**What we need**

A battery-powered multirotor delivery drone with a detachable parcel box. A regional health authority will use it to send meals and medicines from depots to outlying clinics. It buys by tender and repairs its fleet itself.

**Volume and cost**
- 400 aircraft a year, each supplied with one box
- Build cost below €6,000 with battery; a one-way box below €3

**Flight**
- Payload 2.5 kg, box included
- 15 minutes in the air fully loaded, enough for a clinic 3 km away and back
- Take-off mass at most 12 kg
- Rotors turning, it fits a 1.6 m square pad

**Parcel**
- The box takes the authority's tray: 250 × 340 × 180 mm
- Landed, the box hangs at least 30 mm above the wet pad
- It is set down with nobody near, and stays held if power fails

**Safety**
- With any one motor or propeller lost, it still lands under control
- If control is lost, the rotors stop and it comes down at 9 m/s or less
- Rotors are dead while staff load it; the radio link stays alive

**Use and service**
- Outdoors, −20 to 50 °C, in rain
- One person changes the battery in a minute without tools
- Authority staff can replace an arm with hand tools
- Batteries come with a UN 38.3 transport test report

**Our shop**

We are a mid-sized maker of unmanned aircraft, with machining, sheet metal, tube work, composites, printing, electronics and final assembly. Regular suppliers cover plastics and rubber moulding, castings, forgings, extrusions, springs, packaging, surface treatment, motors and batteries.

The designer's answer:

**1. Loads first**

I budget 7.0 kg for the aircraft and 2.5 kg for the loaded box: 9.5 kg, or 93 N. The other cases are:
- Full thrust.
- A hard landing at 3 g on one skid: 3 × 93 = 280 N; or the whole weight, 93 N, on a single foot.
- The parachute's opening shock, taken as 1.5 kN, about 16 times the weight.

**2. Six rotors on a 1.6 m pad**

Four rotors are cheaper, but losing one loses the aircraft. Eight of the same size, with the same 25 mm between discs, need about 1.63 m even across the flats. Six fit. If one fails, its opposite is shut down too, and two rotors of each sense remain. They can hold the aircraft level, but can't steer its heading apart from its tilt.

The propellers are 460 mm across. The side motors stand 474 mm from the centre and the other four 550 mm. Tip to tip this is 2 × (474 + 230) = 1,408 mm wide and 1,372 mm long. The front pair is 615 mm apart, which leaves the cameras a 155 mm gap between discs.

The front and side motors hang under their arms. The front discs then lie about 90 mm below the cameras' axis, and the side pods' upward caps carry the satellite antennas. The rear motors stand on top; the rear left cap faces the ground and carries a radio antenna.

**3. Direct drive, sized for a lost rotor**

I estimate 17 N and 0.44 N m per rotor at 3,200 rpm, and 34 N and 0.87 N m at 4,500 rpm. Six at 17 N lift 10.4 kg, and at 34 N twice that, which leaves room for growth.

On four rotors, each lifts 93 / 4 = 23 N and needs 0.44 × 23 / 17 = 0.60 N m. The motor is rated 0.65 N m and 0.9 N m at peak. At 280 rpm/V it gives 0.034 N m/A, so the peak takes 26 A; the controller limits the current. A geared motor could be smaller, but its gears would wear.

Two 696 bearings carry each shaft. A 45 N wave spring preloads them above the 34 N thrust, whichever way the rotor pushes.

**4. Arms that unclamp**

Folding arms save storage space, but add hinge play to every rotor. I use fixed 25 × 23 mm carbon tubes, gripped over 50 mm in split aluminium sockets. A long arm's free lever is 550 − 198 = 352 mm. The stress at the socket's mouth is 34 × 352 / 435 mm³ = 28 MPa, where such tubes bear several hundred, so stiffness matters more than strength.

The sockets are bolted between two 2 mm plates, 30 mm apart. Carbon plates would be lighter; 7075 aluminium serves the cost aim, and I accept the weight.

**5. Holding a cheap box without power**

A central hook would let the box swing, and a winch adds mass for a drone that lands anyway. Two jaws instead put 4 mm tongues into slots in the box's sides. A servo crank moves each about 14 mm. Shut, it stands 4° past centre against a stop, so no power is needed. The weight goes from tongue to guide to leg.

At full thrust the load factor is 204 / 93 = 2.2, so with a centred load each tongue carries 2.5 × 9.81 × 2.2 / 2 = 27 N. Card should take that, subject to a load test, and it suits the box's price where a moulded tote wouldn't. The parachute's shock asks for more: 1,500 × 2.5 / 9.5 / 2 = 197 N a tongue. So a 1 mm card strip, 90 mm long, is glued outside over each slot. It halves the shear in the 15 mm of card above the tongue, from 197 / (2 × 15 × 1) = 6.6 MPa to 3.3 MPa. The slots must still be proved above that load on damp boxes. Slanted guides, bracket edges and two tail fingers lead the box in.

**6. Legs outside the box, inside the rotors**

The box is 284 mm wide, 286 mm over its strips, and the side discs begin 244 mm from the centre. The legs pass between, with 34 mm from latch guide to disc. Each is a 20 × 1.5 mm aluminium tube. On one skid, the socket's mouth sees 280 × 122 / 375 mm³ = 91 MPa.

**7. Battery on the deck**

Between the plates a battery would be protected but slow to reach. On top it lifts straight out of a flared well after three quarter-turns. Two bought 22.2 V, 10 Ah packs hold 444 Wh. The loaded hover needs an estimated 1,150 W × 0.25 h = 288 Wh. Bought packs save us building and testing our own, but the finished battery, with both packs on one management unit, still needs its own transport test.

**8. Stopping and coming down**

The arming button and the parachute's trigger each cut the motor supply over two stop lines, while radio, controller and latch stay live. The parachute has 4 m². With a drag coefficient of 0.8, the descent is √(2 × 93 / (1.2 × 0.8 × 4)) = 7 m/s. Its eye bolts pass through the canister's floor into a 7075 beam on the rear sockets' bolts, so no plastic carries the shock.

**9. Rain, heat and wires**

A kerb and gutters drain the battery well through four hoses. Foam gaskets close the motor pods and surround the battery plugs. Each speed controller sheds heat through its pod's ribbed aluminium cap. A ducted fan cools the vision computer. Power, signal and most antenna leads run inside the arms; power and signal unplug in the body.

**Making**
- **Moulded:** pods, skid tees and foot posts in PA6-GF30; 7,200 blades a year, parted along their edges. Canopy and canister are ASA for sun, the hull PA6. Most shells are straight-pull to keep tools cheap.
- **Laser-cut:** plates, hubs, links, crank and card. A new outline needs no die.
- **Milled or turned:** arm sockets, motor bases, bells and shafts, where bores must be true.
- **Sintered PA12:** air duct, box guides, bezels, clips and battery buttons. Small numbers and awkward shapes don't repay moulds.
- **Extruded or bent:** heat sink, stereo bar, jaws; legs.
- **Bought:** motor cores, bearings, carbon tubes, packs, servo, cameras, computer, radar, parachute and ejector.

**Assembly and service**
1. Press the clinch parts into the plates; fit the lower boards.
2. Set sockets and nose trusses, close with the upper plate, add legs and anchor beam, and bolt through.
3. Fit latch base, canister, cameras, computer and duct.
4. Build each arm on the bench, push it in, set its locating screw and clamp it.
5. Close the shells; add sensor pod, latch crank, jaws, guides and skids.
6. Fit and balance the propellers, pack the parachute, seat the battery and latch the box.

To change an arm, staff take off the parachute lid and battery. Before that they lock the ejector with a 4 mm safety pin, pushed in from behind through the hull and the canister. While it is in, the ejector holds both stop lines to ground, which blocks arming. The pin also goes in before every loading and battery change, since the ejector has its own cell and motion sensor. In flight it is out, so the model shows only its way in; rain that finds this way drains through the canister's floor. Four screws then free the top, the leads unplug, and three screws release the tube. On the front right arm the chin has to come off too, because it covers the clamp screws. On the three arms with antennas, the motor pod's cap comes off too, to free the antenna lead; on the right arm the whip antenna is unscrewed as well.

**Check against the brief**
- **Payload 2.5 kg:** thrust is sufficient by calculation, 6 × 34 = 204 N against 104 N of weight at 10.6 kg; to be tested.
- **15 minutes, 3 km and back:** missed on the more cautious of my power estimates. At 2.06 kW, with 85% of the charge used, the packs give only 0.85 × 444 / 2,060 = 0.18 h, or 11 minutes. A thrust stand must settle it. The packs last 15 minutes up to 0.85 × 444 / 0.25 = 1,510 W. Above that the battery must grow, at 2,060 W to at least 0.25 × 2,060 / 0.85 = 606 Wh, and the heavier aircraft be worked out afresh. Both sums take warm packs; what they still give at −20 °C must be measured.
- **Take-off mass 12 kg:** met with the present packs, to be checked if the battery grows. The budget is 9.5 kg; my estimate with aluminium plates is nearer 10.6 kg. The landing stress in a leg then rises to about 100 MPa, which it bears, as 6061-T6 yields at about 276 MPa. The two packs weigh 1.8 kg; 606 Wh would add 1.8 × 162 / 444 = 0.7 kg and make at least 11.3 kg.
- **1.6 m pad:** met, 1,408 × 1,372 mm.
- **Tray:** met. The box is just under 280 mm wide and 388 mm long inside, with 203 mm below the tongues.
- **Box 30 mm off the pad:** 37 mm unloaded; to be tested loaded, since solid card sags.
- **Held without power:** to be tested. The latch's geometry needs no power, but vibration and the card's strength have to be proved.
- **Set down unattended:** to be tested, since the box drops the last 37 mm.
- **One rotor lost:** to be tested, and at risk. Heading can't be held independently, so the aircraft may turn as it comes down. At 10.6 kg the four motors also need 0.67 N m, slightly over their continuous rating. The flight controller then goes over to a landing mode that lets the nose turn, steers by tilt and comes down at once; this mode has still to be written.
- **9 m/s descent:** 7.4 m/s calculated at 10.6 kg; to be tested. The shock puts an estimated 380 MPa into plate rails that yield at 503 MPa.
- **Dead rotors, live radio:** to be tested. The supplies are separate, but a stop line works by being pulled to ground, so with a single line a broken wire would leave the rotors live. I chose that so that a broken wire can't stop them in flight. The button and the trigger therefore each have two stop lines, each with its own ground wire, and either line stops the rotors. Every branch ends in a resistor to ground. Before every start the flight controller reads from the lines' voltage whether all the wires are whole, and if not it keeps the motors off.
- **Weather and temperature:** to be tested.
- **Battery change:** no tools, met; one minute to be tested.
- **Arm change with hand tools:** to be tested. Hand tools are enough for the screws, but the plugs lie just under the edge of the upper plate's window and are tight to reach.
- **UN 38.3:** to be tested on the finished battery; a report on the single packs doesn't cover it.
- **Cost:** not costed. Aluminium plates, simple moulds and the card box serve it, but the aircraft's €6,000 and the box's €3 must both be worked out before release.

Two risks remain mine. The arms' first vibration mode, estimated at 42 to 57 Hz, includes the hover speed of 53 Hz, so blades are matched and rotors balanced; a speed sweep is due. Unless it shows the mode clear of the hover speed, the arms need stiffer tubes. The nylon blade roots need a whirl test for fatigue.

The model that follows has the present packs; it doesn't have larger ones. Next:
1. Test the doubled stop with each wire cut in turn, and the ejector's lock.
2. Pull-test the boxes.
3. Program the lost-rotor landing and fly it.
4. Measure the hover power and the packs' capacity at −20 °C, then size the packs.

All four and the costing hold up the release, and so do the speed sweep and the whirl test, which both come before any flight.

design.py (build123d, millimetres) builds the pieces and their assembly, and ends with product, the parts list, where each made piece names the folder of its shop programs. Its other words: bodies: what moves as one, the first standing still; joins: how the copies of a body hold; joints: a tree, each at 0 in the pose drawn; after: joints that move first; holds_by: the pair that keeps a setting, or hand, or load; stops: copies that meet at the end of a range; loops: pins that close a linkage; followers: pushed along until they touch; cables: drawn only; order: each copy with the way it comes from, and how far; show: about six seconds of the product at work; comes_out: pulls right out; carries: the load of its use; yearly: how many are made in a year; spec: the ratings, loads, sizes and flows of such a product; drives: what moves each axis; tools: tool points with their payload; balances: it walks, flies, swims or balances. Part 1 of 4:

FILE: design.py
"""Six-rotor delivery drone with its parcel box. The nose points to -y, +x is the aircraft's left."""
import functools
import math

from build123d import *


# ---- Layout: bearing from +x, radius of the motor, radius of the socket's shoulder, motor up (1) or down (-1), sense seen from above, first blade
ARM_Z = 325
LONG_R, SHORT_R, LONG_ROOT, SHORT_ROOT, SPLAY = 550, 474, 134, 90, 56
ROTORS = {
    "front left": (-SPLAY, LONG_R, LONG_ROOT, -1, 1, 25),
    "left": (0, SHORT_R, SHORT_ROOT, -1, -1, 0),
    "rear left": (SPLAY, LONG_R, LONG_ROOT, 1, 1, 75),
    "rear right": (180 - SPLAY, LONG_R, LONG_ROOT, 1, -1, 60),
    "right": (180, SHORT_R, SHORT_ROOT, -1, 1, 165),
    "front right": (180 + SPLAY, LONG_R, LONG_ROOT, -1, -1, 115),
}
M3, M3_CLEAR, PILOT, TAPPING_CLEAR = 3, 3.4, 2.4, 3.2
CLINCH_HOLE, PIN_D, M3_DRILL = 4.2, 4, 2.5
WALL, DRAFT, PIN_DRAFT = 1.8, 1, 0.6

# ---- Arms
TUBE_D, TUBE_BORE = 25, 23
BLOCK_L, BLOCK_W, BLOCK_H, BLOCK_BORE, BLOCK_LIGHTENING = 34, 40, 30, 23, 18
BLOCK_BOLTS = [(x, y) for x in (-5, -29) for y in (-15, 15)]
SLEEVE_D, SLEEVE_L, SLEEVE_BORE, SLEEVE_GRIP = 29.5, 64, 25.1, 50
LOCATOR_X, LOCATOR_SEAT = 50, 14.4  # a short screw on top clocks the tube
LUG_L, LUG_W, LUG_DROP, LUG_BLEND, LUG_SPOT = 18, 11, 23, 8.5, 6
LUG_SCREWS = [(51, -18.5), (59, -18.5)]
SLIT_W, SLIT_SAW, SLIT_END = 1, 50, (56, -33)

# ---- Motor pod and motor; z runs from the arm's axis toward the propeller
POD_D, POD_H, POD_WALL, POD_FLOOR = 54, 15, 2.4, 3
POD_SLEEVE_D, POD_SLEEVE_END, POD_BORE, POD_TUBE_END, POD_PIN_X, POD_CABLE_HOLE = 29.4, -66, 25.1, -27, -48, 18
POD_BOSS_D, POD_BOSS_R, POD_BOSS_START, POD_RIB_R = 6, 22.4, 90, 21.5
POD_LEDGES = (30, 150, 240, 300)
LENS_W, LENS_H, LENS_LAP, LENS_LAP_R, GATE_ROOM = 18, 10, 3, (23, 24.3), 0.6
LIMITER_D, LIMITER_FLANGE, LIMITER_T, DRAIN_D = 5, 8, 1, 2.5  # the motor screws clamp metal to metal through the pod's floor
CAP_D, CAP_T, CAP_PAD_D, CAP_PAD_H, CAP_THREAD, CAP_PITCH = 53.4, 2.5, 32, 2.5, 5, 0.8
CAP_LAND_D, CAP_RELIEF, CAP_GASKET_T = 48.8, 1, 1.5  # the land seats on the bosses, and the gasket is squeezed by a third
CAP_SLOT_W, CAP_SLOT_DEPTH, CAP_SLOT_R = 4, 1.5, (13, 21.5)
CAP_SLOT_ANGLES = [POD_BOSS_START + 30 * k for k in range(12) if k % 4]
ESC_D, ESC_NOTCH, ESC_HOLE, ESC_Z, BOARD_T, PAD_T = 47.6, 3.6, 4.5, -11, 1.6, 2  # the cap squeezes the gap pad by a quarter
ESC_SUPPLY, ESC_SIGNAL = (-11, 1), (-17, 6)  # where the harness is soldered on, before the board goes in
PHASE_AT, PHASE_PLUG, PHASE_PITCH, PHASE_PIN, PHASE_SOCKET_H, PHASE_NOSE = (0, -20), (12, 5.2), 3.5, 1.8, 10, 7  # MR30 pair between controller and motor
MOTOR_BOLT_R = 15  # four M3 on a 30 mm circle
BASE_D, BASE_T, BASE_RING_D, BASE_RING_T, BASE_PILOT_D, BASE_PILOT_H, BASE_COLLAR_D, BASE_TOP, BASE_BORE = 52, 1.5, 37, 4, 19, 1.5, 20, 37.5, 13
BEARING_BORE, BEARING_D, BEARING_W, BEARING_RING, SEAT_D = 6, 15, 5, 8.9, 14.985  # 696 in an N7 seat
STATOR_D, STATOR_BORE, STATOR_Z, STATOR_H, STATOR_SLOTS, COIL_HEAD = 48, 18, 23, 12, 24, 2.5
AIR_GAP, RING_D, RING_BORE, RING_Z, POLES = 0.3, 54, 52, 18, 28
BELL_Z, BELL_T, BELL_SPIGOT_Z, BELL_RECESS_D, BELL_BOSS_D, BELL_TOP, BELL_VENT_D, BELL_VENT_R = 38.5, 2, 35.5, 49, 22, 44.5, 10, 17.8
SHAFT_HEAD_D, SHAFT_HEAD_H, SHAFT_PRESS, SHAFT_PLAY, TAP_DEPTH, SHIM_D = 8, 3, 0.03, 0.01, 8, 8
PRELOAD_D, PRELOAD_L, END_WASHER_D, END_WASHER_T = 8.6, 2, 9, 1  # a wave spring loads both bearings with 45 N, more than the rotor's thrust
BASE_FOOT = POD_H - BASE_PILOT_H
SHAFT_END = BASE_FOOT - PRELOAD_L

# ---- Propeller, 460 x 230, its pitch; rows: station from the blade's screw, chord, thickness, pitch angle, thickness at the edges
HUB_T, HUB_PLATE_T, HUB_R, HUB_LOBE, HUB_CORE, HUB_SCREW_R, ROOT_T, ROOT_D = 4, 2, 17, 6.5, 11.5, 7.5, 5, 14
ROOT_SLEEVE_D, ROOT_SLEEVE_L, ROOT_PLAY, ROOT_WASHER_D, ROOT_WASHER_T = 5, 6, 0.2, 12, 0.4  # each blade swings into line on a sleeve that is clamped between hub and plate
BLADE_EDGE, BLADE_SWING = 0.9, (-107.2, 113.6)  # a blade folds back onto the hub, and forward onto the next blade
BLADE_NECK = [(1, 10, 4.8, 0, 4.4), (10, 12, 4.8, 2, 3.8), (22, 22, 4.8, 17, 1.6)]  # a full section carries the flapping moment into the eye
BLADE = BLADE_NECK + [(*row, BLADE_EDGE) for row in [(38, 36, 4, 24), (58, 42, 3.6, 22), (90, 38, 3, 17), (130, 31, 2.4, 13.5), (170, 23, 1.8, 11), (200, 16, 1.4, 9.5), (213, 8, 1.1, 9)]]
BLADE_SECTIONS, NECK_BLEND = 48, 4
BLADE_Z = BELL_TOP + HUB_T + ROOT_SLEEVE_L / 2

# ---- Centre frame
PLATE_T = 2
LOWER_TOP, UPPER_Z = ARM_Z - BLOCK_H / 2, ARM_Z + BLOCK_H / 2
LOWER_Z, UPPER_TOP = LOWER_TOP - PLATE_T, UPPER_Z + PLATE_T
PLATE_SIDE = [(52, -202), (52, -126), (62, -121), (90, -102), (90, 102), (62, 122)]
SIDE_WINDOW, SIDE_WINDOW_W = [(72, 36), (64, 60)], 18  # slanted, so that the rails between the arm sockets are wide where they bend most
TAIL_Y = 148
WEB_X, WEB_T, WEB_POSTS, WEB_POST, WEB_BRACE = 47.5, 6, (-197, -119), 7, 3  # two trusses make a box of the plates' noses
EYE_BOLTS, EYE_BOLT_D, EYE_COLLAR, EYE_COLLAR_H, EYE_RING, EYE_WIRE, EYE_SHANK = [(-32, 110), (32, 110)], 5, 12, 3, 22, 4.5, 13  # the parachute's anchors
BEAM_T, BEAM_W, BEAM_END_W = 4, 16, 10
PLUG_Y, PLUG = 30, (9, 22)
PDB_SIZE, STANDOFF_H = (80, 124), 8
PDB_HOLES = [(s * x, t * y) for x, y in ((34, 55), (11, PLUG_Y)) for s in (-1, 1) for t in (-1, 1)]  # the corners, and either side of each battery socket
FC_SIZE, FC_Y, FC_HOLES, DAMPER_D, DAMPER_H = 50, -102, [(x, y) for x in (-20, 20) for y in (-20, 20)], 8, 8
PDB_PLUGS = {"controller": (-6, -55), "computer": (14, -55), "parachute": (0, 56), "button": (-14, 56), "servo": (-19, 10)}
ARM_PLUG_Y, ARM_PLUG_H, CONTACT_PITCH, CONTACT_SLOT = 43, 5.2, 15, (7, 2)  # XT30 sockets for the arms at the board's edges; the battery sockets' blades
SIGNAL_AT = [(18, -40), (34, 11), (34, 32)]  # the signal socket beside each
FC_PLUGS = {"power": (0, 19.5), "radio": (6, -19.5), "computer": (-8, -19.5)}
FC_SENSOR_PLUGS = [(-8.6, 9.5), (8.6, 9.5), (0, 9.5)]
RADIO_Y, RADIO_EAR, RADIO_EAR_Y, RADIO_EAR_T, ACCESS_D = -172, 33, 8, 2.5, 6.5
COMPUTER_Y, COMPUTER_HOLES, COMPUTER_H = -128, [(x, y) for x in (-38, 38) for y in (-27, 27)], 9
SINK_W, SINK_L, SINK_H, SINK_BASE, SINK_FIN, SINK_PITCH, SINK_FINS, SINK_HOLES = 62, 48, 18, 2.5, 1.2, 3.9, 8, [(x, y) for x in (-26.5, 26.5) for y in (-18, 18)]
FAN, FAN_T, FAN_HOLES, LEDGE_X, LEDGE_T = 40, 10, [(x, y) for x in (-16, 16) for y in (-16, 16)], 19.5, 4.5  # 40 mm fan, holes 32 x 32
DUCT_WALL, DUCT_FLANGE, DUCT_TOP, RISER_X, RISER_Y = 1.3, 1.5, 402, (54, 77), (-171, -144)
DUCT = [((8, 385), (8, DUCT_TOP), (-140.5, -115.5)), ((22, 385), (22, DUCT_TOP), (-140.5, -115.5)), ((31, 377), (40, 400), (-149, -122)), ((45, 362), (60, 384), (-168, -142)),  # rows: inner edge and outer edge in x and z, span in y
        ((RISER_X[0], 349), (RISER_X[1], 372), RISER_Y), *(((RISER_X[0], z), (RISER_X[1], z), RISER_Y) for z in (335, 280))]
GRILLE_SLOT, GRILLE_PITCH, GRILLE_SLOTS = (20, 4.6), 6.2, 4  # under both cheeks: the air comes in on the left and leaves on the right
BAR_Y, BAR_L, BAR_H, BAR_FOOT, BAR_T, BAR_SCREWS, BAR_WINDOW = -192, 140, 35, 20, 2, [(-40, 9), (0, 14), (40, 9)], 16
HULL_SCREWS = [(x, y) for x in (-40, 40) for y in (-72, 72)]
BAY_SCREWS = [(x, y) for x in (-47, 47) for y in (-50, 50)]
CHIN_SCREWS = [(x, y) for y in (-150, -194) for x in (-40, 40)]
CHUTE_SCREW_R, CHUTE_CABLE = 46, (0, -26)
CHUTE_PIN_D, CHUTE_PIN_Z = 4, 7  # the ejector's safety pin and its height over the ejector's foot; it comes in from behind and is out in flight
PDB_Z, FC_Z, COMPUTER_Z = LOWER_Z + STANDOFF_H, LOWER_TOP + DAMPER_H, UPPER_Z + STANDOFF_H

# ---- Shells; rows: station y, half width, shoulder height, half width of the crown, crown height
CANOPY = [(-234, 26, 378, 16, 392), (-232, 42, 385, 28, 403), (-227, 60, 390, 36, 409), (-219, 75, 391, 39, 412), (-205, 84, 389, 40, 413), (-175, 92, 384, 39, 412), (-135, 96, 380, 38, 408),
          (-100, 97, 378, 40, 402), (-70, 98, 377, 46, 395), (-30, 98, 375, 52, 384), (30, 98, 371, 52, 375), (80, 97, 368, 50, 370), (108, 95, 367, 48, 369), (135, 79, 366, 40, 368), (162, 58, 365, 30, 367)]
CHIN = [(-234, 26, 316, 14, 313), (-232, 42, 311, 24, 307), (-227, 60, 306, 36, 301), (-219, 75, 301, 48, 296), (-205, 84, 296, 56, 291), (-175, 92, 290, 62, 285), (-135, 96, 287, 64, 282), (-125, 96, 287, 64, 282)]
CANOPY_LEAN, CHIN_LEAN, NOSE_SEAM = 0.07, 0.25, -135
BODY_HALF, BODY_KNUCKLE, TAIL_R, COLLAR_R, COLLAR_TOP = 96, 108, 67, 70, 371
HULL_Z, HULL_BILGE, DECK_Z, THROAT = 276, 14, 348, 112
CHIN_TOP, CHANNEL_Z, CHANNEL_HALF, CHIN_CABLE, CHIN_CABLE_D = ARM_Z - 0.4, 304, 52, (0, -211), 10
CHEEK_DRAIN, CHEEK_DRAIN_D = (74, -205), 4
PAD_Y, PAD_SIZE = 104, (56, 24)
VENTS = [(x, y) for x in (-62, -54, 54, 62) for y in (-104, 104)]
EYE_X, EYE_Z, EYE_W, EYE_H, EYE_BACK, EYE_FRONT, EYE_YAW, EYE_GLASS = 57, 365, 22, 32, -217, -225, 22, 17
CANOPY_SCREWS, CANOPY_SLOT = [(x, y) for x in (-82, 82) for y in (-116, 60)], (5, 3.9)
SWITCH_AT, SWITCH_D, SWITCH_WAY, SWITCH_WAY_D, WHIP_NOTCH = (-68, 92), 10, (-36, 87), 8, 4

# ---- Battery and parachute
BATTERY_W, BATTERY_L, BATTERY_H, BATTERY_R, CASE_T = 142, 154, 69, 8, 2
FOOT_CHAMFER, WELL_GAP, WELL_FLARE, GRIP = 1.2, 0.4, 3.5, (64, 18, 7.5)  # lead-ins, and a finger recess in each side
KEYS = {"left": (1, -45), "right": (-1, -45), "rear": (1, 40)}  # side and y; the third holds the rear down and bars a reversed battery
KEY_W, KEY_OUT, KEY_TOP, KNOB_X, KNOB_R, KNOB_FLAT, KNOB_T, KNOB_POST, KNOB_SHOULDER, KNOB_TURN = 12, 5, 380, 84, 12.5, 6, 3.8, 17, 4, 90
KNOB_RAMP, KNOB_TRACK, KNOB_LUG, KNOB_LUG_ARC = (4.2, 1.2), 5.3, (2.2, 1.6), 34  # under each button: the ramp that draws the battery down, and its stop lug
PLUNGER_D, PLUNGER_L, PLUNGER_COLLAR, BALL_D, BALL_OUT = 3, 4, (3.6, 0.6), 2.4, 0.6  # its detent
PACK, PACK_X, MANAGER, MANAGER_Z = (43, 145, 64), 38.5, (30, 138, 14), 42  # each pack is twelve 21700 cells, on edge
PLUG_WINDOW, DISH, DISH_DEPTH, GASKET_W, GASKET_T = (16, 29), (28, 130), 2, 4, 3  # the battery squeezes the gaskets by a third
PLUG_WAY = (11, 24)  # the deck's lip round each plug lies on the socket's rim, which backs the gasket
GUTTER, GUTTER_Y, KERB_H, KERB_GAP, DECK_GATE = (136, 22), 67, 5, 0.7, (62, 94)  # a kerb keeps the well's rain in; gutters take it to four hoses
DRAINS, SPIGOT_D, SPIGOT_BORE, SPIGOT_L, HOSE_D, HOSE_BORE = [(x, y) for x in (-62, 62) for y in (-62, 62)], 6.6, 4, 9, 8, 6
CHUTE_D, CHUTE_TOP, CHUTE_T, CHUTE_LID_D, CHUTE_LID_H = 123, 386, 1.8, 134, 6
LIP_H, LID_GAP, LID_SEAL_T = 5, 2, 3  # the canister squeezes the lid's seal by a third

# ---- Landing gear
LEG_D, LEG_WALL, LEG_Z, LEG_BLOCK_H, LEG_BORE = 20, 1.5, 296, 24, 20.3
LEG_KINK, LEG_KNEE, LEG_SLOPE, LEG_SPLAY, LEG_BEND_R, LEG_GAP = 102, 193, 17, 5, 44, 11
SKID_D, SKID_BORE, SKID_Z, FOOT_Y = 18, 16, 55, 207
KNEE_Z = LEG_Z - (LEG_KNEE - LEG_KINK) * math.tan(math.radians(LEG_SLOPE))
TRACK = LEG_KNEE + (KNEE_Z - SKID_Z) * math.tan(math.radians(LEG_SPLAY))
TEE_L, TEE_H, TEE_WALL, TEE_SCREW, TEE_BOSS, GLUE_LINE, SPLIT = 56, 50, 2.4, 16, 6.6, 0.1, 0.2
TEE_BOLT_Y, TEE_BOLT_SEAT, TEE_BOLT_BOSS, TEE_PEG_H = 42, 14, 8, 2.5  # the tee is bonded; a bolt through the leg shuts its mouth, and a peg locates the skid
POST_D, POST_TOP, POST_Z, POST_BORE, POST_SLEEVE, POST_REACH, POST_SEAT = 23, 101, 28, 16.5, 22, 32, 11
BOOT_D, BOOT_PLUG, GLIDE_D, GLIDE_T, GLIDE_STEM, GLIDE_STEM_L = 23, 12, 15, 3, 8, 10

# ---- Box and its latch
BOX_W, BOX_L, BOX_Z, BOX_TOP, CARD, TUCK, GLUE_FLAP = 284, 392, 37, 260, 1, 45, 30
FLOOR_FLAP = [(-134, 186), (-70, -44), (-62, -53), (-51, -54), (-42, -46)]
FLOOR_CREASES, CREASE_W, CREASE_DEPTH = [[(136, 190), (-136, -190)], FLOOR_FLAP, [(-x, -y) for x, y in FLOOR_FLAP]], 0.6, 0.3
THUMB_R, SEAL_X, SEAL_W, SEAL_LEG, SEAL_T = 15, 32, 24, 25, 0.1  # a thumb notch and a seal at each end
SLOT_W, SLOT_H, SLOT_TOP, STRIP_L = 30, 8, 245, 90  # a glued-on card strip doubles the wall over each slot
JAW_W, JAW_T, JAW_TIP, JAW_POST, JAW_TAIL, JAW_TOP, JAW_PIN_X = 30, 4, 134, 144, 169, 266.5, 124
JAW_RAMP, JAW_TIP_W = (3.5, 1.4), 16  # the tip is a wedge both ways: it finds a slot that stands high, low or aside
GUIDE = [(145, 239), (154, 228.8), (209.6, 228.8), (205.6, 275.5), (145, 296.4)]  # its slanted corner leads the box in
GUIDE_HALF, GUIDE_WALL, GUIDE_SCREWS, GUIDE_ROOF = 17.5, 2.2, [(170, 254), (197.5, 268.9)], (163.5, 183.5)
GUIDE_SADDLES = [(157, 269, 291.3), (176, 258, 284.8)]  # ribs that sit on the leg: x, from z, to z
FINGER_BEARING, FINGER_T, FINGER_SCREWS = 41, 6, (296, 304)  # two slotted fingers at the tail lead the box's rear wall; points: radius from the canister's axis, z
FINGER, FINGER_SLOT = [(64, 308), (84, 308), (101, 241), (97, 238), (79, 257), (79, 292), (64, 292)], [(83.5, 284), (85.5, 284), (93.5, 251), (92, 250), (83.5, 259)]
CRANK_R, CRANK_Z, CRANK_T, CRANK_SHUT, CRANK_SWING, FLAG_ANGLE, FLAG_L, FLAG_W, FLAG_EYE = 10, 269, 4, 176, 120, 210, 26, 8, 23
LINK_T, LINK_W, LINK_HOLE, LINK_BOW = 2, 8, 4.1, [(-9, -12), (4, -19.5), (22, -18), (50, 0)]
SPLINE_D, SPLINE_ROOT, SPLINE_TEETH = 5.9, 5.4, 25  # 25-tooth servo spline
SERVO, SERVO_Y, SERVO_Z, SERVO_HOLES = (20, 40, 28), 10, 275, [(x, y) for x in (-5, 5) for y in (-14, 34)]  # standard servo, holes 48 x 10
LATCH_TOP, LATCH_T = LEG_Z - LEG_BLOCK_H / 2, 3
LATCH_SCREWS = [(s * (SHORT_ROOT + BLOCK_BOLTS[2][0]), y) for s in (-1, 1) for _, y in BLOCK_BOLTS[2:]]
SENSOR_D, BOX_SENSOR, STOP_D, STOP_L, STOP_R = 6, (0, -40), 6, 10, 18

# ---- Sensor pod, its bracket, antennas
GONDOLA_L, GONDOLA_W, GONDOLA_Y, GONDOLA_Z, GONDOLA_H, GONDOLA_LID_H, GONDOLA_EYE = 168, 46, -281, 226, 22, 11, 20
GONDOLA_SCREWS, GONDOLA_CABLE_D = [(x, y) for x in (-38, 38) for y in (-9, 9)], 8
CAMERA_W, CAMERA_T, CAMERA_LENS, CAMERA_SCREW = 24, 10, 12, 8.5
BRACKET_HALF, BRACKET_T, BRACKET_Y, TAB_Y, TAB_IN = 50, 2, (-222, -142), (-297, -265), 32
CHEEK_FRONT, CHEEK_REAR = [(-268, 254), (-297, 249)], [(-262, 246), (-238, 238), (-238, 226), (-254, 184), (-245, 180), (-197.5, 254), (-197.5, 266), (-142, 292)]  # the rear edges lead the box's front wall
WHIP_X, WHIP_TOP, WHIP_SEAT, STICK_DROP, STICK_L, STICK_D, CLIP_X = 187, 455, 24, 36, 140, 9, -108


# ================================================================ helpers
def tan(degrees):
    return math.tan(math.radians(degrees))


def polar(r, degrees):
    return r * math.cos(math.radians(degrees)), r * math.sin(math.radians(degrees))


def peg(d, z0, z1, draft=0.0, at=(0, 0)):
    """A round of diameter d at z0 that narrows by its draft toward z1."""
    plane, length = Plane((*at, z0), z_dir=(0, 0, 1 if z1 > z0 else -1)), abs(z1 - z0)
    return Solid.make_cone(d / 2, d / 2 - length * tan(draft), length, plane) if draft else Solid.make_cylinder(d / 2, length, plane)


def cored(d, z0, z1, at):
    """A hole from a tapered core pin that enters at z0; d is its size at half depth."""
    return peg(d + abs(z1 - z0) * tan(PIN_DRAFT), z0, z1, PIN_DRAFT, at)


def rod(d, a, b):
    return Solid.make_cylinder(d / 2, (Vector(b) - Vector(a)).length, Plane(a, z_dir=Vector(b) - Vector(a)))


def brick(x0, x1, y0, y1, z0, z1):
    return Solid.make_box(x1 - x0, y1 - y0, z1 - z0, Plane((x0, y0, z0)))


def outline(points, plane=Plane.XY):
    return Face(Wire.make_polygon([plane.from_local_coords(p) for p in points]))


def rounded(w, l, r, z, at=(0, 0)):
    with BuildSketch(mode=Mode.PRIVATE) as shape:
        RectangleRounded(w, l, r)
    return shape.face().outer_wire().moved(Location((*at, z)))


def mound(w, l, r, z0, z1, draft, at=(0, 0)):
    """A rounded rectangle at z0 that narrows by its draft toward z1."""
    less = abs(z1 - z0) * tan(draft)
    return Solid.make_loft([rounded(w, l, r, z0, at), rounded(w - 2 * less, l - 2 * less, max(r - less, 0.5), z1, at)], ruled=True)


def turned(points):
    """A profile of (radius, z) turned about z."""
    return Solid.revolve(outline(points, Plane.XZ), 360, Axis.Z)


def slot_bar(size, z0, z1, more=0.0, at=(0, 0)):
    """A prism with round ends, long in x."""
    with BuildSketch(mode=Mode.PRIVATE) as shape:
        SlotOverall(size[0] + 2 * more, size[1] + 2 * more)
    return Solid.extrude(shape.face().moved(Pos(*at, z0)), (0, 0, z1 - z0))


def sector(r, width, z0, z1, start, arc):
    """Part of a ring about z, from the start angle on."""
    section = outline([(r - width / 2, z0), (r + width / 2, z0), (r + width / 2, z1), (r - width / 2, z1)], Plane.XZ)
    return Solid.revolve(section, arc, Axis.Z).rotate(Axis.Z, start)


def both_sides(half):
    return [*half, *[(-x, y) for x, y in reversed(half)]]


def evened(rows, count):
    """Rows at even steps, on curves that pass through the given ones and never overshoot them."""
    steps = [math.hypot(b[0] - a[0], max(abs(v - u) for u, v in zip(a[1:], b[1:]))) for a, b in zip(rows, rows[1:])]
    rates = [[(v - u) / h for u, v in zip(a, b)] for a, b, h in zip(rows, rows[1:], steps)]
    slopes = [rates[0], *([2 * p * q / (p + q) if p * q > 0 else 0 for p, q in zip(a, b)] for a, b in zip(rates, rates[1:])), rates[-1]]
    out = []
    for i in range(count):
        s, k = i * sum(steps) / (count - 1), 0
        while k < len(steps) - 1 and s > steps[k]:
            s, k = s - steps[k], k + 1
        t, h = s / steps[k], steps[k]
        out.append([(1 + 2 * t) * (1 - t) ** 2 * a + t * (1 - t) ** 2 * h * p + t * t * (3 - 2 * t) * b + t * t * (t - 1) * h * q for a, b, p, q in zip(rows[k], rows[k + 1], slopes[k], slopes[k + 1])])
    return out


def root_place(name):
    bearing, _, root = ROTORS[name][:3]
    return Pos(0, 0, ARM_Z) * Rot(0, 0, bearing) * Pos(root, 0, 0)


def pod_place(name):
    bearing, radius, _, up = ROTORS[name][:4]
    return Pos(0, 0, ARM_Z) * Rot(0, 0, bearing) * Pos(radius, 0, 0) * Rot(0 if up > 0 else 180, 0, 0)


def spin_place(name):
    bearing, _, _, up, _, blade = ROTORS[name]
    return pod_place(name) * Rot(0, 0, up * (blade - bearing))


def spot(place, x=0, y=0, z=0):
    return tuple((place * Pos(x, y, z)).position)


FRAME_BOLTS = [spot(root_place(name), x, y)[:2] for name in ROTORS for x, y in BLOCK_BOLTS]
BEAM_BOLTS = [spot(root_place(name), x, y)[:2] for name, side in (("rear left", 1), ("rear right", -1)) for x, y in BLOCK_BOLTS if side * y > 0]
WEB_SCREWS = [(s * WEB_X, y) for s in (-1, 1) for y in WEB_POSTS]
GRILLE = [(s * sum(RISER_X) / 2, sum(RISER_Y) / 2 + (k - (GRILLE_SLOTS - 1) / 2) * GRILLE_PITCH) for s in (-1, 1) for k in range(GRILLE_SLOTS)]
KEY_SIDES = [Pos(0, y) * Rot(0, 0, 0 if side > 0 else 180) for side, y in KEYS.values()]
KNOBS = [side * Pos(KNOB_X, 0, KEY_TOP) for side in KEY_SIDES]
FINGERS = [Pos(0, TAIL_Y) * Rot(0, 0, a) for a in (FINGER_BEARING, 180 - FINGER_BEARING)]
DETENT = (0, -KNOB_TRACK)
ARM_PLUGS = [(side * PDB_SIZE[0] / 2, side * row * ARM_PLUG_Y) for side in (1, -1) for row in (-1, 0, 1)]
SIGNAL_PLUGS = [(side * x, side * y) for side in (1, -1) for x, y in SIGNAL_AT]
POD_BOSSES = [polar(POD_BOSS_R, POD_BOSS_START + 120 * k) for k in range(3)]
MOTOR_BOLTS = [polar(MOTOR_BOLT_R, 45 + 90 * k) for k in range(4)]
BELL_VENTS = [polar(BELL_VENT_R, 60 * k) for k in range(6)]
HUB_SCREWS = [(0, -HUB_SCREW_R), (0, HUB_SCREW_R)]
BLADE_SCREWS = [polar(HUB_R, 120 * k) for k in range(3)]
CHUTE_SCREWS = [polar(CHUTE_SCREW_R, 90 + 120 * k) for k in range(3)]
CRANK_PINS = [polar(CRANK_R, CRANK_SHUT + 180 * k) for k in range(2)]
SENSORS = [polar(FLAG_EYE, FLAG_ANGLE), polar(FLAG_EYE, FLAG_ANGLE + CRANK_SWING), BOX_SENSOR]
STOP_AT = spot(Rot(0, 0, FLAG_ANGLE), STOP_R, -(FLAG_W + STOP_D) / 2)[:2]
RADIO_SCREWS = [(s * RADIO_EAR, RADIO_Y + RADIO_EAR_Y) for s in (-1, 1)]
BAR_FEET = [(x, BAR_Y + y) for x, y in BAR_SCREWS]
NUTS_ON_LOWER = HULL_SCREWS + CHIN_SCREWS
NUTS_UNDER_LOWER = [(x, TAIL_Y + y) for x, y in CHUTE_SCREWS] + [(x, FC_Y + y) for x, y in FC_HOLES] + RADIO_SCREWS
NUTS_UNDER_UPPER = BAY_SCREWS + BAR_FEET
LOWER_CLINCH = PDB_HOLES + NUTS_ON_LOWER + NUTS_UNDER_LOWER
UPPER_CLINCH = NUTS_UNDER_UPPER + [(x, COMPUTER_Y + y) for x, y in COMPUTER_HOLES]


# ================================================================ arms
def sleeve_section():
    """Across the socket's sleeve, in y and z: a full round with the clamp lug blended under it."""
    with BuildSketch(mode=Mode.PRIVATE) as section:
        Circle(SLEEVE_D / 2)
        Rectangle(LUG_W, LUG_DROP, align=(Align.CENTER, Align.MAX))
        fillet(section.vertices().filter_by(lambda v: -LUG_DROP + 1 < v.Y < -1), LUG_BLEND)
        fillet(section.vertices().group_by(Axis.Y)[0], 1)
    return section.face()


def make_arm_socket():
    with BuildPart() as socket:
        add(brick(-BLOCK_L, 0, -BLOCK_W / 2, BLOCK_W / 2, -BLOCK_H / 2, BLOCK_H / 2))
        extrude(Plane.YZ * sleeve_section(), SLEEVE_L, dir=(1, 0, 0))
        add(brick(-1, SLEEVE_L - LUG_L, -BLOCK_W, BLOCK_W, -2 * LUG_DROP, -BLOCK_H / 2), mode=Mode.SUBTRACT)
        bore = [(0, -BLOCK_L), (BLOCK_BORE / 2, -BLOCK_L), (BLOCK_BORE / 2, SLEEVE_L - SLEEVE_GRIP), (SLEEVE_BORE / 2, SLEEVE_L - SLEEVE_GRIP), (SLEEVE_BORE / 2, SLEEVE_L - 0.5), (SLEEVE_BORE / 2 + 0.5, SLEEVE_L), (0, SLEEVE_L)]
        add(turned(bore), rotation=(0, 90, 0), mode=Mode.SUBTRACT)
        with Locations(*BLOCK_BOLTS):
            Hole(M3_CLEAR / 2)
        add([peg(M3, 0, SLEEVE_D, at=(LOCATOR_X, 0)), peg(LUG_SPOT, LOCATOR_SEAT, SLEEVE_D, at=(LOCATOR_X, 0))], mode=Mode.SUBTRACT)
        with Locations((-BLOCK_L / 2, 0)):
            Hole(BLOCK_LIGHTENING / 2)
            Cylinder(BLOCK_LIGHTENING / 2, BLOCK_W, rotation=(90, 0, 0), mode=Mode.SUBTRACT)
        for x, z in LUG_SCREWS:
            add([rod(M3, (x, -BLOCK_W, z), (x, 0, z)), rod(M3_CLEAR, (x, 0, z), (x, LUG_W, z)), rod(LUG_SPOT, (x, LUG_W / 2, z), (x, BLOCK_W, z))], mode=Mode.SUBTRACT)
        with BuildSketch(Plane.XZ):
            with Locations((SLIT_END[0] + SLIT_SAW / 2, SLIT_END[1])):
                SlotCenterToCenter(SLIT_SAW, SLIT_SAW)
        extrude(amount=SLIT_W / 2, both=True, mode=Mode.SUBTRACT)
    return socket.part


def make_arm_tube(radius, root):
    """Carbon tube, from its inner end; a hole for the locating screw, and a cross hole for the pod's pin."""
    start = root + SLEEVE_L - SLEEVE_GRIP
    with BuildPart() as tube:
        with BuildSketch(Plane.YZ):
            Circle(TUBE_D / 2)
            Circle(TUBE_BORE / 2, mode=Mode.SUBTRACT)
        extrude(amount=radius + POD_TUBE_END - start)
        with Locations((radius + POD_PIN_X - start, 0)):
            Hole(PIN_D / 2 + 0.05)
        add(peg(M3 + 0.1, 0, TUBE_D, at=(root + LOCATOR_X - start, 0)), mode=Mode.SUBTRACT)
    return tube.part


def pod_room(less=0.0):
    return peg(POD_D - 2 * POD_WALL + 2 * less, -POD_H - 1, POD_H - POD_FLOOR + less, DRAFT)


def pod_bore():
    return Solid.make_cone(POD_BORE / 2, POD_BORE / 2 + 60 * tan(0.5), 60, Plane((POD_TUBE_END, 0, 0), z_dir=(-1, 0, 0)))


def lens_window(less=0.0, x0=POD_D / 2 - 6, x1=POD_D / 2 + 3):
    half = [(LENS_W / 2 - less, -POD_H), (LENS_W / 2 - 0.6 - less, LENS_H - POD_H - less)]
    return Solid.extrude(outline(both_sides(half), Plane.YZ.offset(x0)), (x1 - x0, 0, 0))


def make_motor_pod():
    floor, rebate = POD_H - POD_FLOOR, POD_H - CAP_RELIEF  # the motor's base seats on the land and squeezes a gasket in the rebate round it
    with BuildPart() as pod:
        add(turned([(0, -POD_H), (CAP_D / 2, -POD_H), (POD_D / 2, 0), (CAP_D / 2, POD_H), (0, POD_H)]))
        add(rod(POD_SLEEVE_D, (0, 0, 0), (POD_SLEEVE_END, 0, 0)))
        add(peg(POD_D, rebate, POD_H, -DRAFT) - peg(CAP_LAND_D, rebate, POD_H, DRAFT), mode=Mode.SUBTRACT)
        add([pod_room(), pod_bore(), lens_window(), rod(POD_CABLE_HOLE, (0, 0, 0), (POD_SLEEVE_END, 0, 0)) & brick(POD_SLEEVE_END, -20, -20, 20, -20, 20)], mode=Mode.SUBTRACT)
        add([peg(POD_BOSS_D, -POD_H, floor + 1, -PIN_DRAFT, at) for at in POD_BOSSES])
        add([mound(4.4, 1.9, 0.6, floor + 1, ESC_Z + BOARD_T, 0.6, (POD_RIB_R + 2, 0)).rotate(Axis.Z, a) for a in POD_LEDGES])  # ledges for the controller
        add([cored(PILOT, -POD_H, -POD_H + 10, at) for at in POD_BOSSES] + [peg(3, POD_H, -2, PIN_DRAFT, at) for at in POD_BOSSES], mode=Mode.SUBTRACT)
        add([peg(LIMITER_D + 0.2, floor - 1, POD_H, at=at) for at in MOTOR_BOLTS], mode=Mode.SUBTRACT)
        add([peg(BASE_PILOT_D + 0.2, floor - 1, POD_H), slot_bar(PHASE_PLUG, floor - 1, POD_H, 0.3, PHASE_AT)], mode=Mode.SUBTRACT)
        with Locations((POD_PIN_X, 0)):
            Hole(PIN_D / 2 + 0.05)
    return pod.part


def make_lamp_lens():
    """Flush with the pod's rim. Its lip laps the wall inside and takes the gate."""
    (lip_in, lip_out), sill, inner, outer = LENS_LAP_R, LENS_H - POD_H - 0.05, POD_D / 2 - POD_WALL, POD_D / 2 + 0.3
    with BuildPart() as lens:
        add(turned([(inner, -POD_H), (outer, -POD_H), (outer, sill), (lip_out, sill), (lip_out, sill + LENS_LAP), (lip_in, sill + LENS_LAP), (lip_in, sill - 1.5), (inner, sill - 3)]))
        add(lens_window(0.05).fuse(brick(0, POD_D, 0.65 - LENS_W / 2, LENS_W / 2 - 0.65, sill, 0)), mode=Mode.INTERSECT)
    return lens.part


def make_pod_cap():
    """Heat spreader of the speed controller; z = 0 is its seat, the ribbed face is up."""
    with BuildPart() as cap:
        add(turned([(CAP_THREAD / 2, -CAP_PAD_H), (CAP_PAD_D / 2, -CAP_PAD_H), (CAP_PAD_D / 2, 0), (CAP_LAND_D / 2, 0), (CAP_LAND_D / 2, CAP_RELIEF), (CAP_D / 2, CAP_RELIEF),
                    (CAP_D / 2, CAP_T - 1), (CAP_D / 2 - 1, CAP_T), (CAP_THREAD / 2, CAP_T)]))
        with BuildSketch(Plane.XY.offset(CAP_T)):
            for angle in CAP_SLOT_ANGLES:
                with Locations(polar(sum(CAP_SLOT_R) / 2, angle)):
                    SlotCenterToCenter(CAP_SLOT_R[1] - CAP_SLOT_R[0], CAP_SLOT_W, rotation=angle)
        extrude(amount=-CAP_SLOT_DEPTH, mode=Mode.SUBTRACT)
        with Locations(*POD_BOSSES):
            Hole(TAPPING_CLEAR / 2)
    return cap.part


def controller_blank():
    with BuildPart() as board:
        with BuildSketch() as shape:
            Circle(ESC_D / 2)
            with Locations(*POD_BOSSES):
                Circle(ESC_NOTCH, mode=Mode.SUBTRACT)
            Circle(ESC_HOLE / 2, mode=Mode.SUBTRACT)  # for the antenna's coax
        extrude(amount=BOARD_T)
    return board.part


def make_speed_controller():
    with BuildPart() as board:
        add(controller_blank())
        with Locations(PHASE_AT), GridLocations(PHASE_PITCH, 0, 3, 1):
            Hole(PHASE_PIN / 2)
    return board.part


def make_ring(bore, d, height):
    with BuildPart() as ring:
        with BuildSketch():
            Circle(d / 2)
            Circle(bore / 2, mode=Mode.SUBTRACT)
        extrude(amount=height)
    return ring.part


def make_thermal_pad():
    return make_ring(CAP_THREAD + 1, CAP_PAD_D, PAD_T)


def make_pod_gasket():
    return make_ring(CAP_LAND_D + 0.2, CAP_D, CAP_GASKET_T)


# ================================================================ motors and propellers
BASE_OUTSIDE = [(BASE_PILOT_D / 2 - 0.3, BASE_FOOT), (BASE_PILOT_D / 2, BASE_FOOT + 0.3), (BASE_PILOT_D / 2, POD_H), (BASE_D / 2, POD_H), (BASE_D / 2, POD_H + BASE_T), (BASE_RING_D / 2, POD_H + BASE_T), (BASE_RING_D / 2, POD_H + BASE_RING_T),
                (BASE_COLLAR_D / 2, POD_H + BASE_RING_T), (BASE_COLLAR_D / 2, STATOR_Z), (STATOR_BORE / 2 - 0.02, STATOR_Z), (STATOR_BORE / 2 - 0.02, BASE_TOP - 0.3), (STATOR_BORE / 2 - 0.32, BASE_TOP)]
BASE_INSIDE = [(SEAT_D / 2 + 0.3, BASE_TOP), (SEAT_D / 2, BASE_TOP - 0.3), (SEAT_D / 2, BASE_TOP - BEARING_W), (BASE_BORE / 2, BASE_TOP - BEARING_W),
               (BASE_BORE / 2, BASE_FOOT + BEARING_W), (SEAT_D / 2, BASE_FOOT + BEARING_W), (SEAT_D / 2, BASE_FOOT + 0.3), (SEAT_D / 2 + 0.3, BASE_FOOT)]
BELL_TOPSIDE = [(BELL_BOSS_D / 2 - 0.5, BELL_TOP), (BELL_BOSS_D / 2, BELL_TOP - 0.5), (BELL_BOSS_D / 2, BELL_Z + BELL_T), (RING_D / 2 - 1.5, BELL_Z + BELL_T), (RING_D / 2, BELL_Z + BELL_T - 1.5), (RING_D / 2, BASE_TOP)]
BELL_SPIGOT = [(RING_BORE / 2 - 0.32, BELL_SPIGOT_Z), (RING_BORE / 2 - 0.02, BELL_SPIGOT_Z + 0.3), (RING_BORE / 2 - 0.02, BASE_TOP)]
SHAFT_OUTSIDE = [((BEARING_BORE - SHAFT_PLAY) / 2 - 0.3, SHAFT_END), ((BEARING_BORE - SHAFT_PLAY) / 2, SHAFT_END + 0.3), ((BEARING_BORE - SHAFT_PLAY) / 2, BELL_Z), ((BEARING_BORE + SHAFT_PRESS) / 2, BELL_Z + 0.5),
                 ((BEARING_BORE + SHAFT_PRESS) / 2, BELL_TOP), (SHAFT_HEAD_D / 2 - 0.03, BELL_TOP), (SHAFT_HEAD_D / 2 - 0.03, BELL_TOP + SHAFT_HEAD_H - 0.4), (SHAFT_HEAD_D / 2 - 0.43, BELL_TOP + SHAFT_HEAD_H)]


def make_motor_base():
    with BuildPart() as base:
        with BuildSketch(Plane.XZ):
            Polygon(*BASE_OUTSIDE, *BASE_INSIDE, align=None)
        revolve(axis=Axis.Z)
        with Locations(*MOTOR_BOLTS):
            Hole(M3 / 2)
        add(slot_bar(PHASE_PLUG, POD_H, POD_H + BASE_RING_T, GLUE_LINE, PHASE_AT), mode=Mode.SUBTRACT)
    return base.part


def make_motor_bell():
    with BuildPart() as bell:
        with BuildSketch(Plane.XZ):
            Polygon((BEARING_BORE / 2, BELL_Z), (BELL_RECESS_D / 2, BELL_Z), (BELL_RECESS_D / 2, BELL_SPIGOT_Z), *BELL_SPIGOT, *reversed(BELL_TOPSIDE), (BEARING_BORE / 2 + 0.5, BELL_TOP), (BEARING_BORE / 2, BELL_TOP - 0.5), align=None)
        revolve(axis=Axis.Z)
        with Locations(*BELL_VENTS):
            Hole(BELL_VENT_D / 2)
        with Locations(*HUB_SCREWS):
            Hole(M3 / 2)
    return bell.part


def make_motor_shaft():
    with BuildPart() as shaft:
        with BuildSketch(Plane.XZ):
            Polygon((0, SHAFT_END + TAP_DEPTH + 2.25), (M3_DRILL / 2, SHAFT_END + TAP_DEPTH + 1.5), (M3_DRILL / 2, SHAFT_END + TAP_DEPTH), (M3 / 2, SHAFT_END + TAP_DEPTH), (M3 / 2, SHAFT_END), *SHAFT_OUTSIDE, (0, BELL_TOP + SHAFT_HEAD_H), align=None)
        revolve(axis=Axis.Z)
    return shaft.part


def make_stator():
    yoke = STATOR_BORE / 2 + 4
    with BuildPart() as stator:
        add(make_ring(STATOR_BORE, STATOR_D, STATOR_H))
        with Locations((0, 0, STATOR_H / 2)):
            with PolarLocations(yoke + 5.2, STATOR_SLOTS):
                Box(8, 3.4, STATOR_H + 2 * COIL_HEAD)
    return stator.part


def make_magnet_ring():
    with BuildPart() as ring:
        add(make_ring(RING_BORE, RING_D, BASE_TOP - RING_Z))
        with BuildSketch(Plane.XY.offset(STATOR_Z - RING_Z)):
            with PolarLocations(STATOR_D / 2 + AIR_GAP + 1, POLES):
                Rectangle(2, 4.6)
        extrude(amount=STATOR_H)
    return ring.part


def hub_outline():
    with BuildSketch(mode=Mode.PRIVATE) as star:
        Circle(HUB_CORE)
        with PolarLocations(HUB_R / 2, 3):
            SlotCenterToCenter(HUB_R, 2 * HUB_LOBE)
        fillet(star.vertices().filter_by(lambda v: abs(math.hypot(v.X, v.Y) - HUB_CORE) < 0.01 and min(abs(spot(Rot(0, 0, 120 * k), v.X, v.Y)[1]) for k in range(3)) > 1), 3)
    return star.face()


def make_propeller_hub():
    with BuildPart() as hub:
        extrude(hub_outline(), HUB_T, dir=(0, 0, 1))
        Hole(SHAFT_HEAD_D / 2)
        with Locations(*HUB_SCREWS):
            Hole(M3_CLEAR / 2)
        with Locations(*BLADE_SCREWS):
            Hole(M3 / 2)
    return hub.part


def make_hub_plate():
    with BuildPart() as plate:
        extrude(hub_outline(), HUB_PLATE_T, dir=(0, 0, 1))
        with Locations((0, 0), *HUB_SCREWS, *BLADE_SCREWS):
            Hole(M3_CLEAR / 2)
    return plate.part

def blade_line(row, hand, side):
    """Points across the blade from its leading edge back: the back (side 1), the face (-1) or the camber line (0)."""
    x, chord, thick, pitch, edge = row
    form = zip((0, 0.06, 0.18, 0.36, 0.58, 0.8, 1), (0, 0.55, 0.9, 1, 0.82, 0.45, 0))
    camber = 0.04 * chord * min(pitch / 7, 1)
    return [Vector(x, hand * chord * (0.42 - u), chord * (0.42 - u) * tan(pitch) + camber * (4 * u * (1 - u) - 0.8) + side * (edge + (thick - edge) * full) / 2) for u, full in form]


def curve(points):
    return Edge.make_spline(points, parameters=[0, 0.07, 0.19, 0.36, 0.58, 0.8, 1])


def make_blade(hand=1):
    """hand 1 lifts when it turns counter-clockwise, seen from above."""
    sections = []
    for row in evened(BLADE, BLADE_SECTIONS):
        back, face = blade_line(row, hand, 1), blade_line(row, hand, -1)
        sections.append(Wire([curve(back), Edge.make_line(back[-1], face[-1]), curve(face), Edge.make_line(face[0], back[0])]))
    with BuildPart() as blade:
        add(Solid.make_loft(sections))
        Cylinder(ROOT_D / 2, ROOT_T)
        fillet(blade.edges(Select.NEW).filter_by(lambda e: abs(e.tangent_at(0.5).Z) > 0.9), NECK_BLEND)
        Hole((ROOT_SLEEVE_D + ROOT_PLAY) / 2)
    return blade.part


def make_blade_ccw():
    return make_blade(1)


def make_blade_cw():
    return make_blade(-1)


def side_windows():
    with BuildSketch(mode=Mode.PRIVATE) as windows:
        a, b = (Vector(end) for end in SIDE_WINDOW)
        SlotCenterPoint((a + b) / 2, a, SIDE_WINDOW_W)
        mirror(about=Plane.YZ)
        mirror(about=Plane.XZ)
    return windows.sketch


def make_lower_plate():
    with BuildPart() as plate:
        with BuildSketch() as shape:
            Polygon(*both_sides(PLATE_SIDE + [(54, 172), (22, 202)]), align=None)
            fillet(shape.vertices(), 5)
            add(side_windows(), mode=Mode.SUBTRACT)
            for x, y, w, l in [(0, 0, 90, 48), (0, -44, 54, 16), (0, 44, 54, 16), (0, FC_Y, 26, 56), (0, 80, 60, 34), (0, RADIO_Y, 44, 36)]:
                with Locations((x, y)):
                    RectangleRounded(w, l, 6, mode=Mode.SUBTRACT)
            with Locations((0, TAIL_Y)):
                Circle(CHUTE_SCREW_R - 9, mode=Mode.SUBTRACT)
        extrude(amount=PLATE_T)
        with Locations(*FRAME_BOLTS, *WEB_SCREWS):
            Hole(M3_CLEAR / 2)
        with Locations(*EYE_BOLTS):
            Hole(EYE_BOLT_D / 2 + 0.25)
        with Locations(*LOWER_CLINCH):
            Hole(CLINCH_HOLE / 2)
    return plate.part


def make_upper_plate():
    """The distribution board and the flight controller lift out through its windows."""
    with BuildPart() as plate:
        with BuildSketch() as shape:
            Polygon(*both_sides(PLATE_SIDE), align=None)
            with Locations((0, TAIL_Y)):
                Circle(CHUTE_D / 2 + 2, mode=Mode.SUBTRACT)
            fillet(shape.vertices(), 2)
            add(side_windows(), mode=Mode.SUBTRACT)
            for x, y, w, l in [(0, 0, PDB_SIZE[0] + 3, PDB_SIZE[1] + 8), (0, COMPUTER_Y + 8, 58, 88)]:
                with Locations((x, y)):
                    RectangleRounded(w, l, 6, mode=Mode.SUBTRACT)
        extrude(amount=PLATE_T)
        with Locations(*FRAME_BOLTS, *WEB_SCREWS):
            Hole(M3_CLEAR / 2)
        with Locations(SWITCH_WAY):
            Hole(SWITCH_WAY_D / 2)
        with Locations(*UPPER_CLINCH):
            Hole(CLINCH_HOLE / 2)
        with Locations(*RADIO_SCREWS):
            Hole(ACCESS_D / 2)
    return plate.part


def web_blank():
    """Two posts and a cross; x runs along the aircraft and y up."""
    span = WEB_POSTS[1] - WEB_POSTS[0]
    run, rise = span - WEB_POST, BLOCK_H - WEB_BRACE - 3
    with BuildSketch(mode=Mode.PRIVATE) as truss:
        with GridLocations(span, 0, 2, 1):
            Rectangle(WEB_POST, BLOCK_H)
        for s in (-1, 1):
            Rectangle(math.hypot(run, rise) + 2, WEB_BRACE, rotation=s * math.degrees(math.atan2(rise, run)))
    return truss.face()


WEB_HOLES = [y - sum(WEB_POSTS) / 2 for y in WEB_POSTS]


def make_nose_web():
    with BuildPart() as web:
        extrude(web_blank(), WEB_T, dir=(0, 0, 1))
        add([rod(M3_DRILL, (x, -BLOCK_H, WEB_T / 2), (x, BLOCK_H, WEB_T / 2)) for x in WEB_HOLES], mode=Mode.SUBTRACT)
        add([rod(M3, (x, s * (BLOCK_H / 2 - TAP_DEPTH), WEB_T / 2), (x, s * BLOCK_H, WEB_T / 2)) for x in WEB_HOLES for s in (-1, 1)], mode=Mode.SUBTRACT)
    return web.part


def make_anchor_beam():
    """Under the lower plate: takes the opening shock, 1.5 kN, from the eye bolts to four bolts of the rear arm sockets."""
    with BuildPart() as beam:
        with BuildSketch():
            with Locations((0, EYE_BOLTS[0][1])):
                Rectangle(2 * BEAM_BOLTS[0][0] - 2, BEAM_W)
            for a, b in (BEAM_BOLTS[:2], BEAM_BOLTS[2:]):
                SlotCenterPoint((Vector(a) + Vector(b)) / 2, a, BEAM_END_W)
        extrude(amount=BEAM_T)
        with Locations(*BEAM_BOLTS):
            Hole(M3 / 2)
        with Locations(*EYE_BOLTS):
            Hole(EYE_BOLT_D / 2 + 0.25)
    return beam.part


def make_board(w, l, holes):
    with BuildPart() as board:
        with BuildSketch():
            RectangleRounded(w, l, 3)
            with Locations(*holes):
                Circle(1.6, mode=Mode.SUBTRACT)
        extrude(amount=BOARD_T)
    return board.part


def make_distribution_board():
    with BuildPart() as board:
        add(make_board(*PDB_SIZE, PDB_HOLES))
        with BuildSketch():
            with GridLocations(0, 2 * PLUG_Y, 1, 2), GridLocations(0, CONTACT_PITCH, 1, 2):
                SlotOverall(*CONTACT_SLOT)
        extrude(amount=BOARD_T, mode=Mode.SUBTRACT)
    return board.part


def make_flight_controller():
    return make_board(FC_SIZE, FC_SIZE, FC_HOLES)


def sink_profile():
    """The outer fins carry a ledge for the fan's screws."""
    outer, *inner = (((SINK_FINS - 1) / 2 - k) * SINK_PITCH for k in range(SINK_FINS // 2))
    t, neck = SINK_FIN / 2, SINK_H - LEDGE_T
    half = [(SINK_W / 2, 0), (SINK_W / 2, SINK_BASE), (outer + t, SINK_BASE), (outer + t, neck), (LEDGE_X, neck), (LEDGE_X, SINK_H), (outer - t, SINK_H), (outer - t, SINK_BASE)]
    return both_sides(half + [p for x in inner for p in ((x + t, SINK_BASE), (x + t, SINK_H), (x - t, SINK_H), (x - t, SINK_BASE))])


def make_heat_sink():
    with BuildPart() as sink:
        with BuildSketch(Plane.XZ):
            Polygon(*sink_profile(), align=None)
        extrude(amount=SINK_L / 2, both=True)
        with Locations(*SINK_HOLES):
            Hole(M3_CLEAR / 2)
        with Locations(*[(*at, SINK_H) for at in FAN_HOLES]):
            Hole(M3 / 2, LEDGE_T)
    return sink.part


def duct_loft(wall=0.0):
    sections = []
    for inner, outer, (y0, y1) in DUCT:
        a, b = Vector(inner[0], 0, inner[1]), Vector(outer[0], 0, outer[1])
        a, b = a + (b - a).normalized() * wall, b - (b - a).normalized() * wall
        sections.append(Wire.make_polygon([(p.X, y, p.Z) for p, y in ((a, y0 + wall), (a, y1 - wall), (b, y1 - wall), (b, y0 + wall))]))
    return Solid.make_loft(sections, ruled=True)


def make_air_duct():
    """Leads outside air from the left cheek's grille up to the fan; rain doesn't climb it."""
    centre, seat = (0, COMPUTER_Y), COMPUTER_Z + COMPUTER_H + SINK_H + FAN_T
    with BuildPart() as duct:
        add([duct_loft(), mound(FAN, FAN, 3, seat, seat + DUCT_FLANGE, 0, centre), peg(FAN - 1, seat, DUCT_TOP, at=centre)])
        add([duct_loft(DUCT_WALL), peg(FAN - 1 - 2 * DUCT_WALL, seat, DUCT_TOP - DUCT_WALL, at=centre)], mode=Mode.SUBTRACT)
        add(brick(0, BODY_HALF, -200, -100, HULL_Z, LOWER_TOP) - chin_body(WALL + 0.5), mode=Mode.SUBTRACT)
        with Locations(*[(x, COMPUTER_Y + y, seat + DUCT_FLANGE) for x, y in FAN_HOLES]):
            Hole(M3_CLEAR / 2, DUCT_FLANGE)
    return duct.part


BAR_CAMERA_HOLES = [(s * EYE_X, EYE_Z - UPPER_TOP + t * CAMERA_SCREW) for s in (-1, 1) for t in (-1, 1)]
BAR_WINDOWS = [(x, EYE_Z - UPPER_TOP - 2) for x in (-24, 0, 24)]


def make_stereo_bar():
    """Angle section that keeps the two forward cameras in line; its heel is the origin."""
    with BuildPart() as bar:
        with BuildSketch(Plane.YZ):
            Polygon((0, 0), (BAR_FOOT, 0), (BAR_FOOT, BAR_T), (BAR_T, BAR_T), (BAR_T, BAR_H), (0, BAR_H), align=None)
        extrude(amount=BAR_L / 2, both=True)
        with Locations(*BAR_SCREWS):
            Hole(M3_CLEAR / 2)
        add([rod(M3_CLEAR, (x, 0, z), (x, BAR_T, z)) for x, z in BAR_CAMERA_HOLES], mode=Mode.SUBTRACT)
        add([rod(BAR_WINDOW, (x, 0, z), (x, BAR_T, z)) for x, z in BAR_WINDOWS], mode=Mode.SUBTRACT)
    return bar.part


# ================================================================ shells
def arch(row, lean, foot):
    """One section of the canopy or the chin: sides, shoulders and crown, from the level foot."""
    y, half, shoulder, crown, top = row
    rise = shoulder - foot
    corners = [(half, foot), (half - 0.03 * abs(rise), foot + 0.45 * rise), (half - 0.1 * abs(rise), foot + 0.92 * rise), (0.45 * half + 0.55 * crown, shoulder), (0.1 * half + 0.9 * crown, top - 0.1 * (top - shoulder)), (0.7 * crown, top), (0.25 * crown, top)]
    net = [Vector(x, y + lean * (z - ARM_Z), z) for x, z in both_sides(corners)]
    net = [2 * net[0] - net[1], *net, 2 * net[-1] - net[-2]]
    points = [p for a, b, c, d in zip(net, net[1:], net[2:], net[3:]) for p in ((a + 4 * b + c) / 6, (a + 23 * b + 23 * c + d) / 48)] + [net[-2]]
    return Wire([Edge.make_spline(points, parameters=list(range(len(points)))), Edge.make_line(points[-1], points[0])])


def nose_loft(rows, side, lean, count, wall):
    """The outer body, or with a wall the room inside it, which runs past the open side."""
    rows = [(y + wall * min(max((-175 - y) / 45, 0), 1), half - wall * min((y - rows[0][0] + 4) / 24, 1), shoulder - side * wall * 0.8, crown - wall * 0.3, top - side * wall) for y, half, shoulder, crown, top in rows]
    return Solid.make_loft([arch(row, side * lean, ARM_Z - side * wall / 2) for row in evened(rows, count)])


def sleeve_notches(d, names=tuple(ROTORS)):
    return [rod(d, spot(root_place(name), -2), spot(root_place(name), SLEEVE_L)) for name in names]


def eye_hole(side, less=0.0, y0=-245, y1=-208):
    with BuildSketch(mode=Mode.PRIVATE) as oval:
        Ellipse(EYE_W / 2 - less, EYE_H / 2 - less)
    return Solid.extrude(Plane((side * EYE_X, y0, EYE_Z), x_dir=(1, 0, 0), z_dir=(0, -1, 0)) * oval.face(), (0, y1 - y0, 0))


def round_battery(gap, z0, z1, draft):
    """The battery's outline with its keys, wider by the gap at z0."""
    keys = [side * mound(2 * (KEY_OUT + gap), KEY_W + 2 * gap, 1.5 + gap, z0, z1, draft, (BATTERY_W / 2, 0)) for side in KEY_SIDES]
    return mound(BATTERY_W + 2 * gap, BATTERY_L + 2 * gap, BATTERY_R + gap, z0, z1, draft).fuse(*keys)


def well(more, z0):
    """The battery's well, which widens upward."""
    return round_battery(WELL_GAP + more - (DECK_Z - z0) * tan(WELL_FLARE), z0, 420, -WELL_FLARE)


@functools.cache
def canopy_body(wall=0.0):
    low = DECK_Z - 4
    collar = peg(2 * (COLLAR_R - wall) + 0.2, low, COLLAR_TOP - wall, 1.5, (0, TAIL_Y))
    collar = collar.fillet(4 - wall, collar.edges().sort_by(Axis.Z)[-1:])
    posts = [peg(KNOB_POST - 2 * wall, KEY_TOP - 2.5 * wall, low, -DRAFT, spot(knob)[:2]) for knob in KNOBS]
    return nose_loft(CANOPY, 1, CANOPY_LEAN, 36, wall).fuse(collar, *posts, peg(18 - 2 * wall, COLLAR_TOP + 1 - wall, low, -2, SWITCH_AT))


def canopy_step(less=0.0):
    """Behind the nose the canopy ends on the deck."""
    side = [(NOSE_SEAM - 0.3 - less, 200), (NOSE_SEAM - 0.3 - less, ARM_Z), (NOSE_SEAM + 1.1 - less, DECK_Z + less), (400, DECK_Z + less), (400, 200)]
    return Solid.extrude(outline(side, Plane.YZ.offset(-200)), (400, 0, 0))
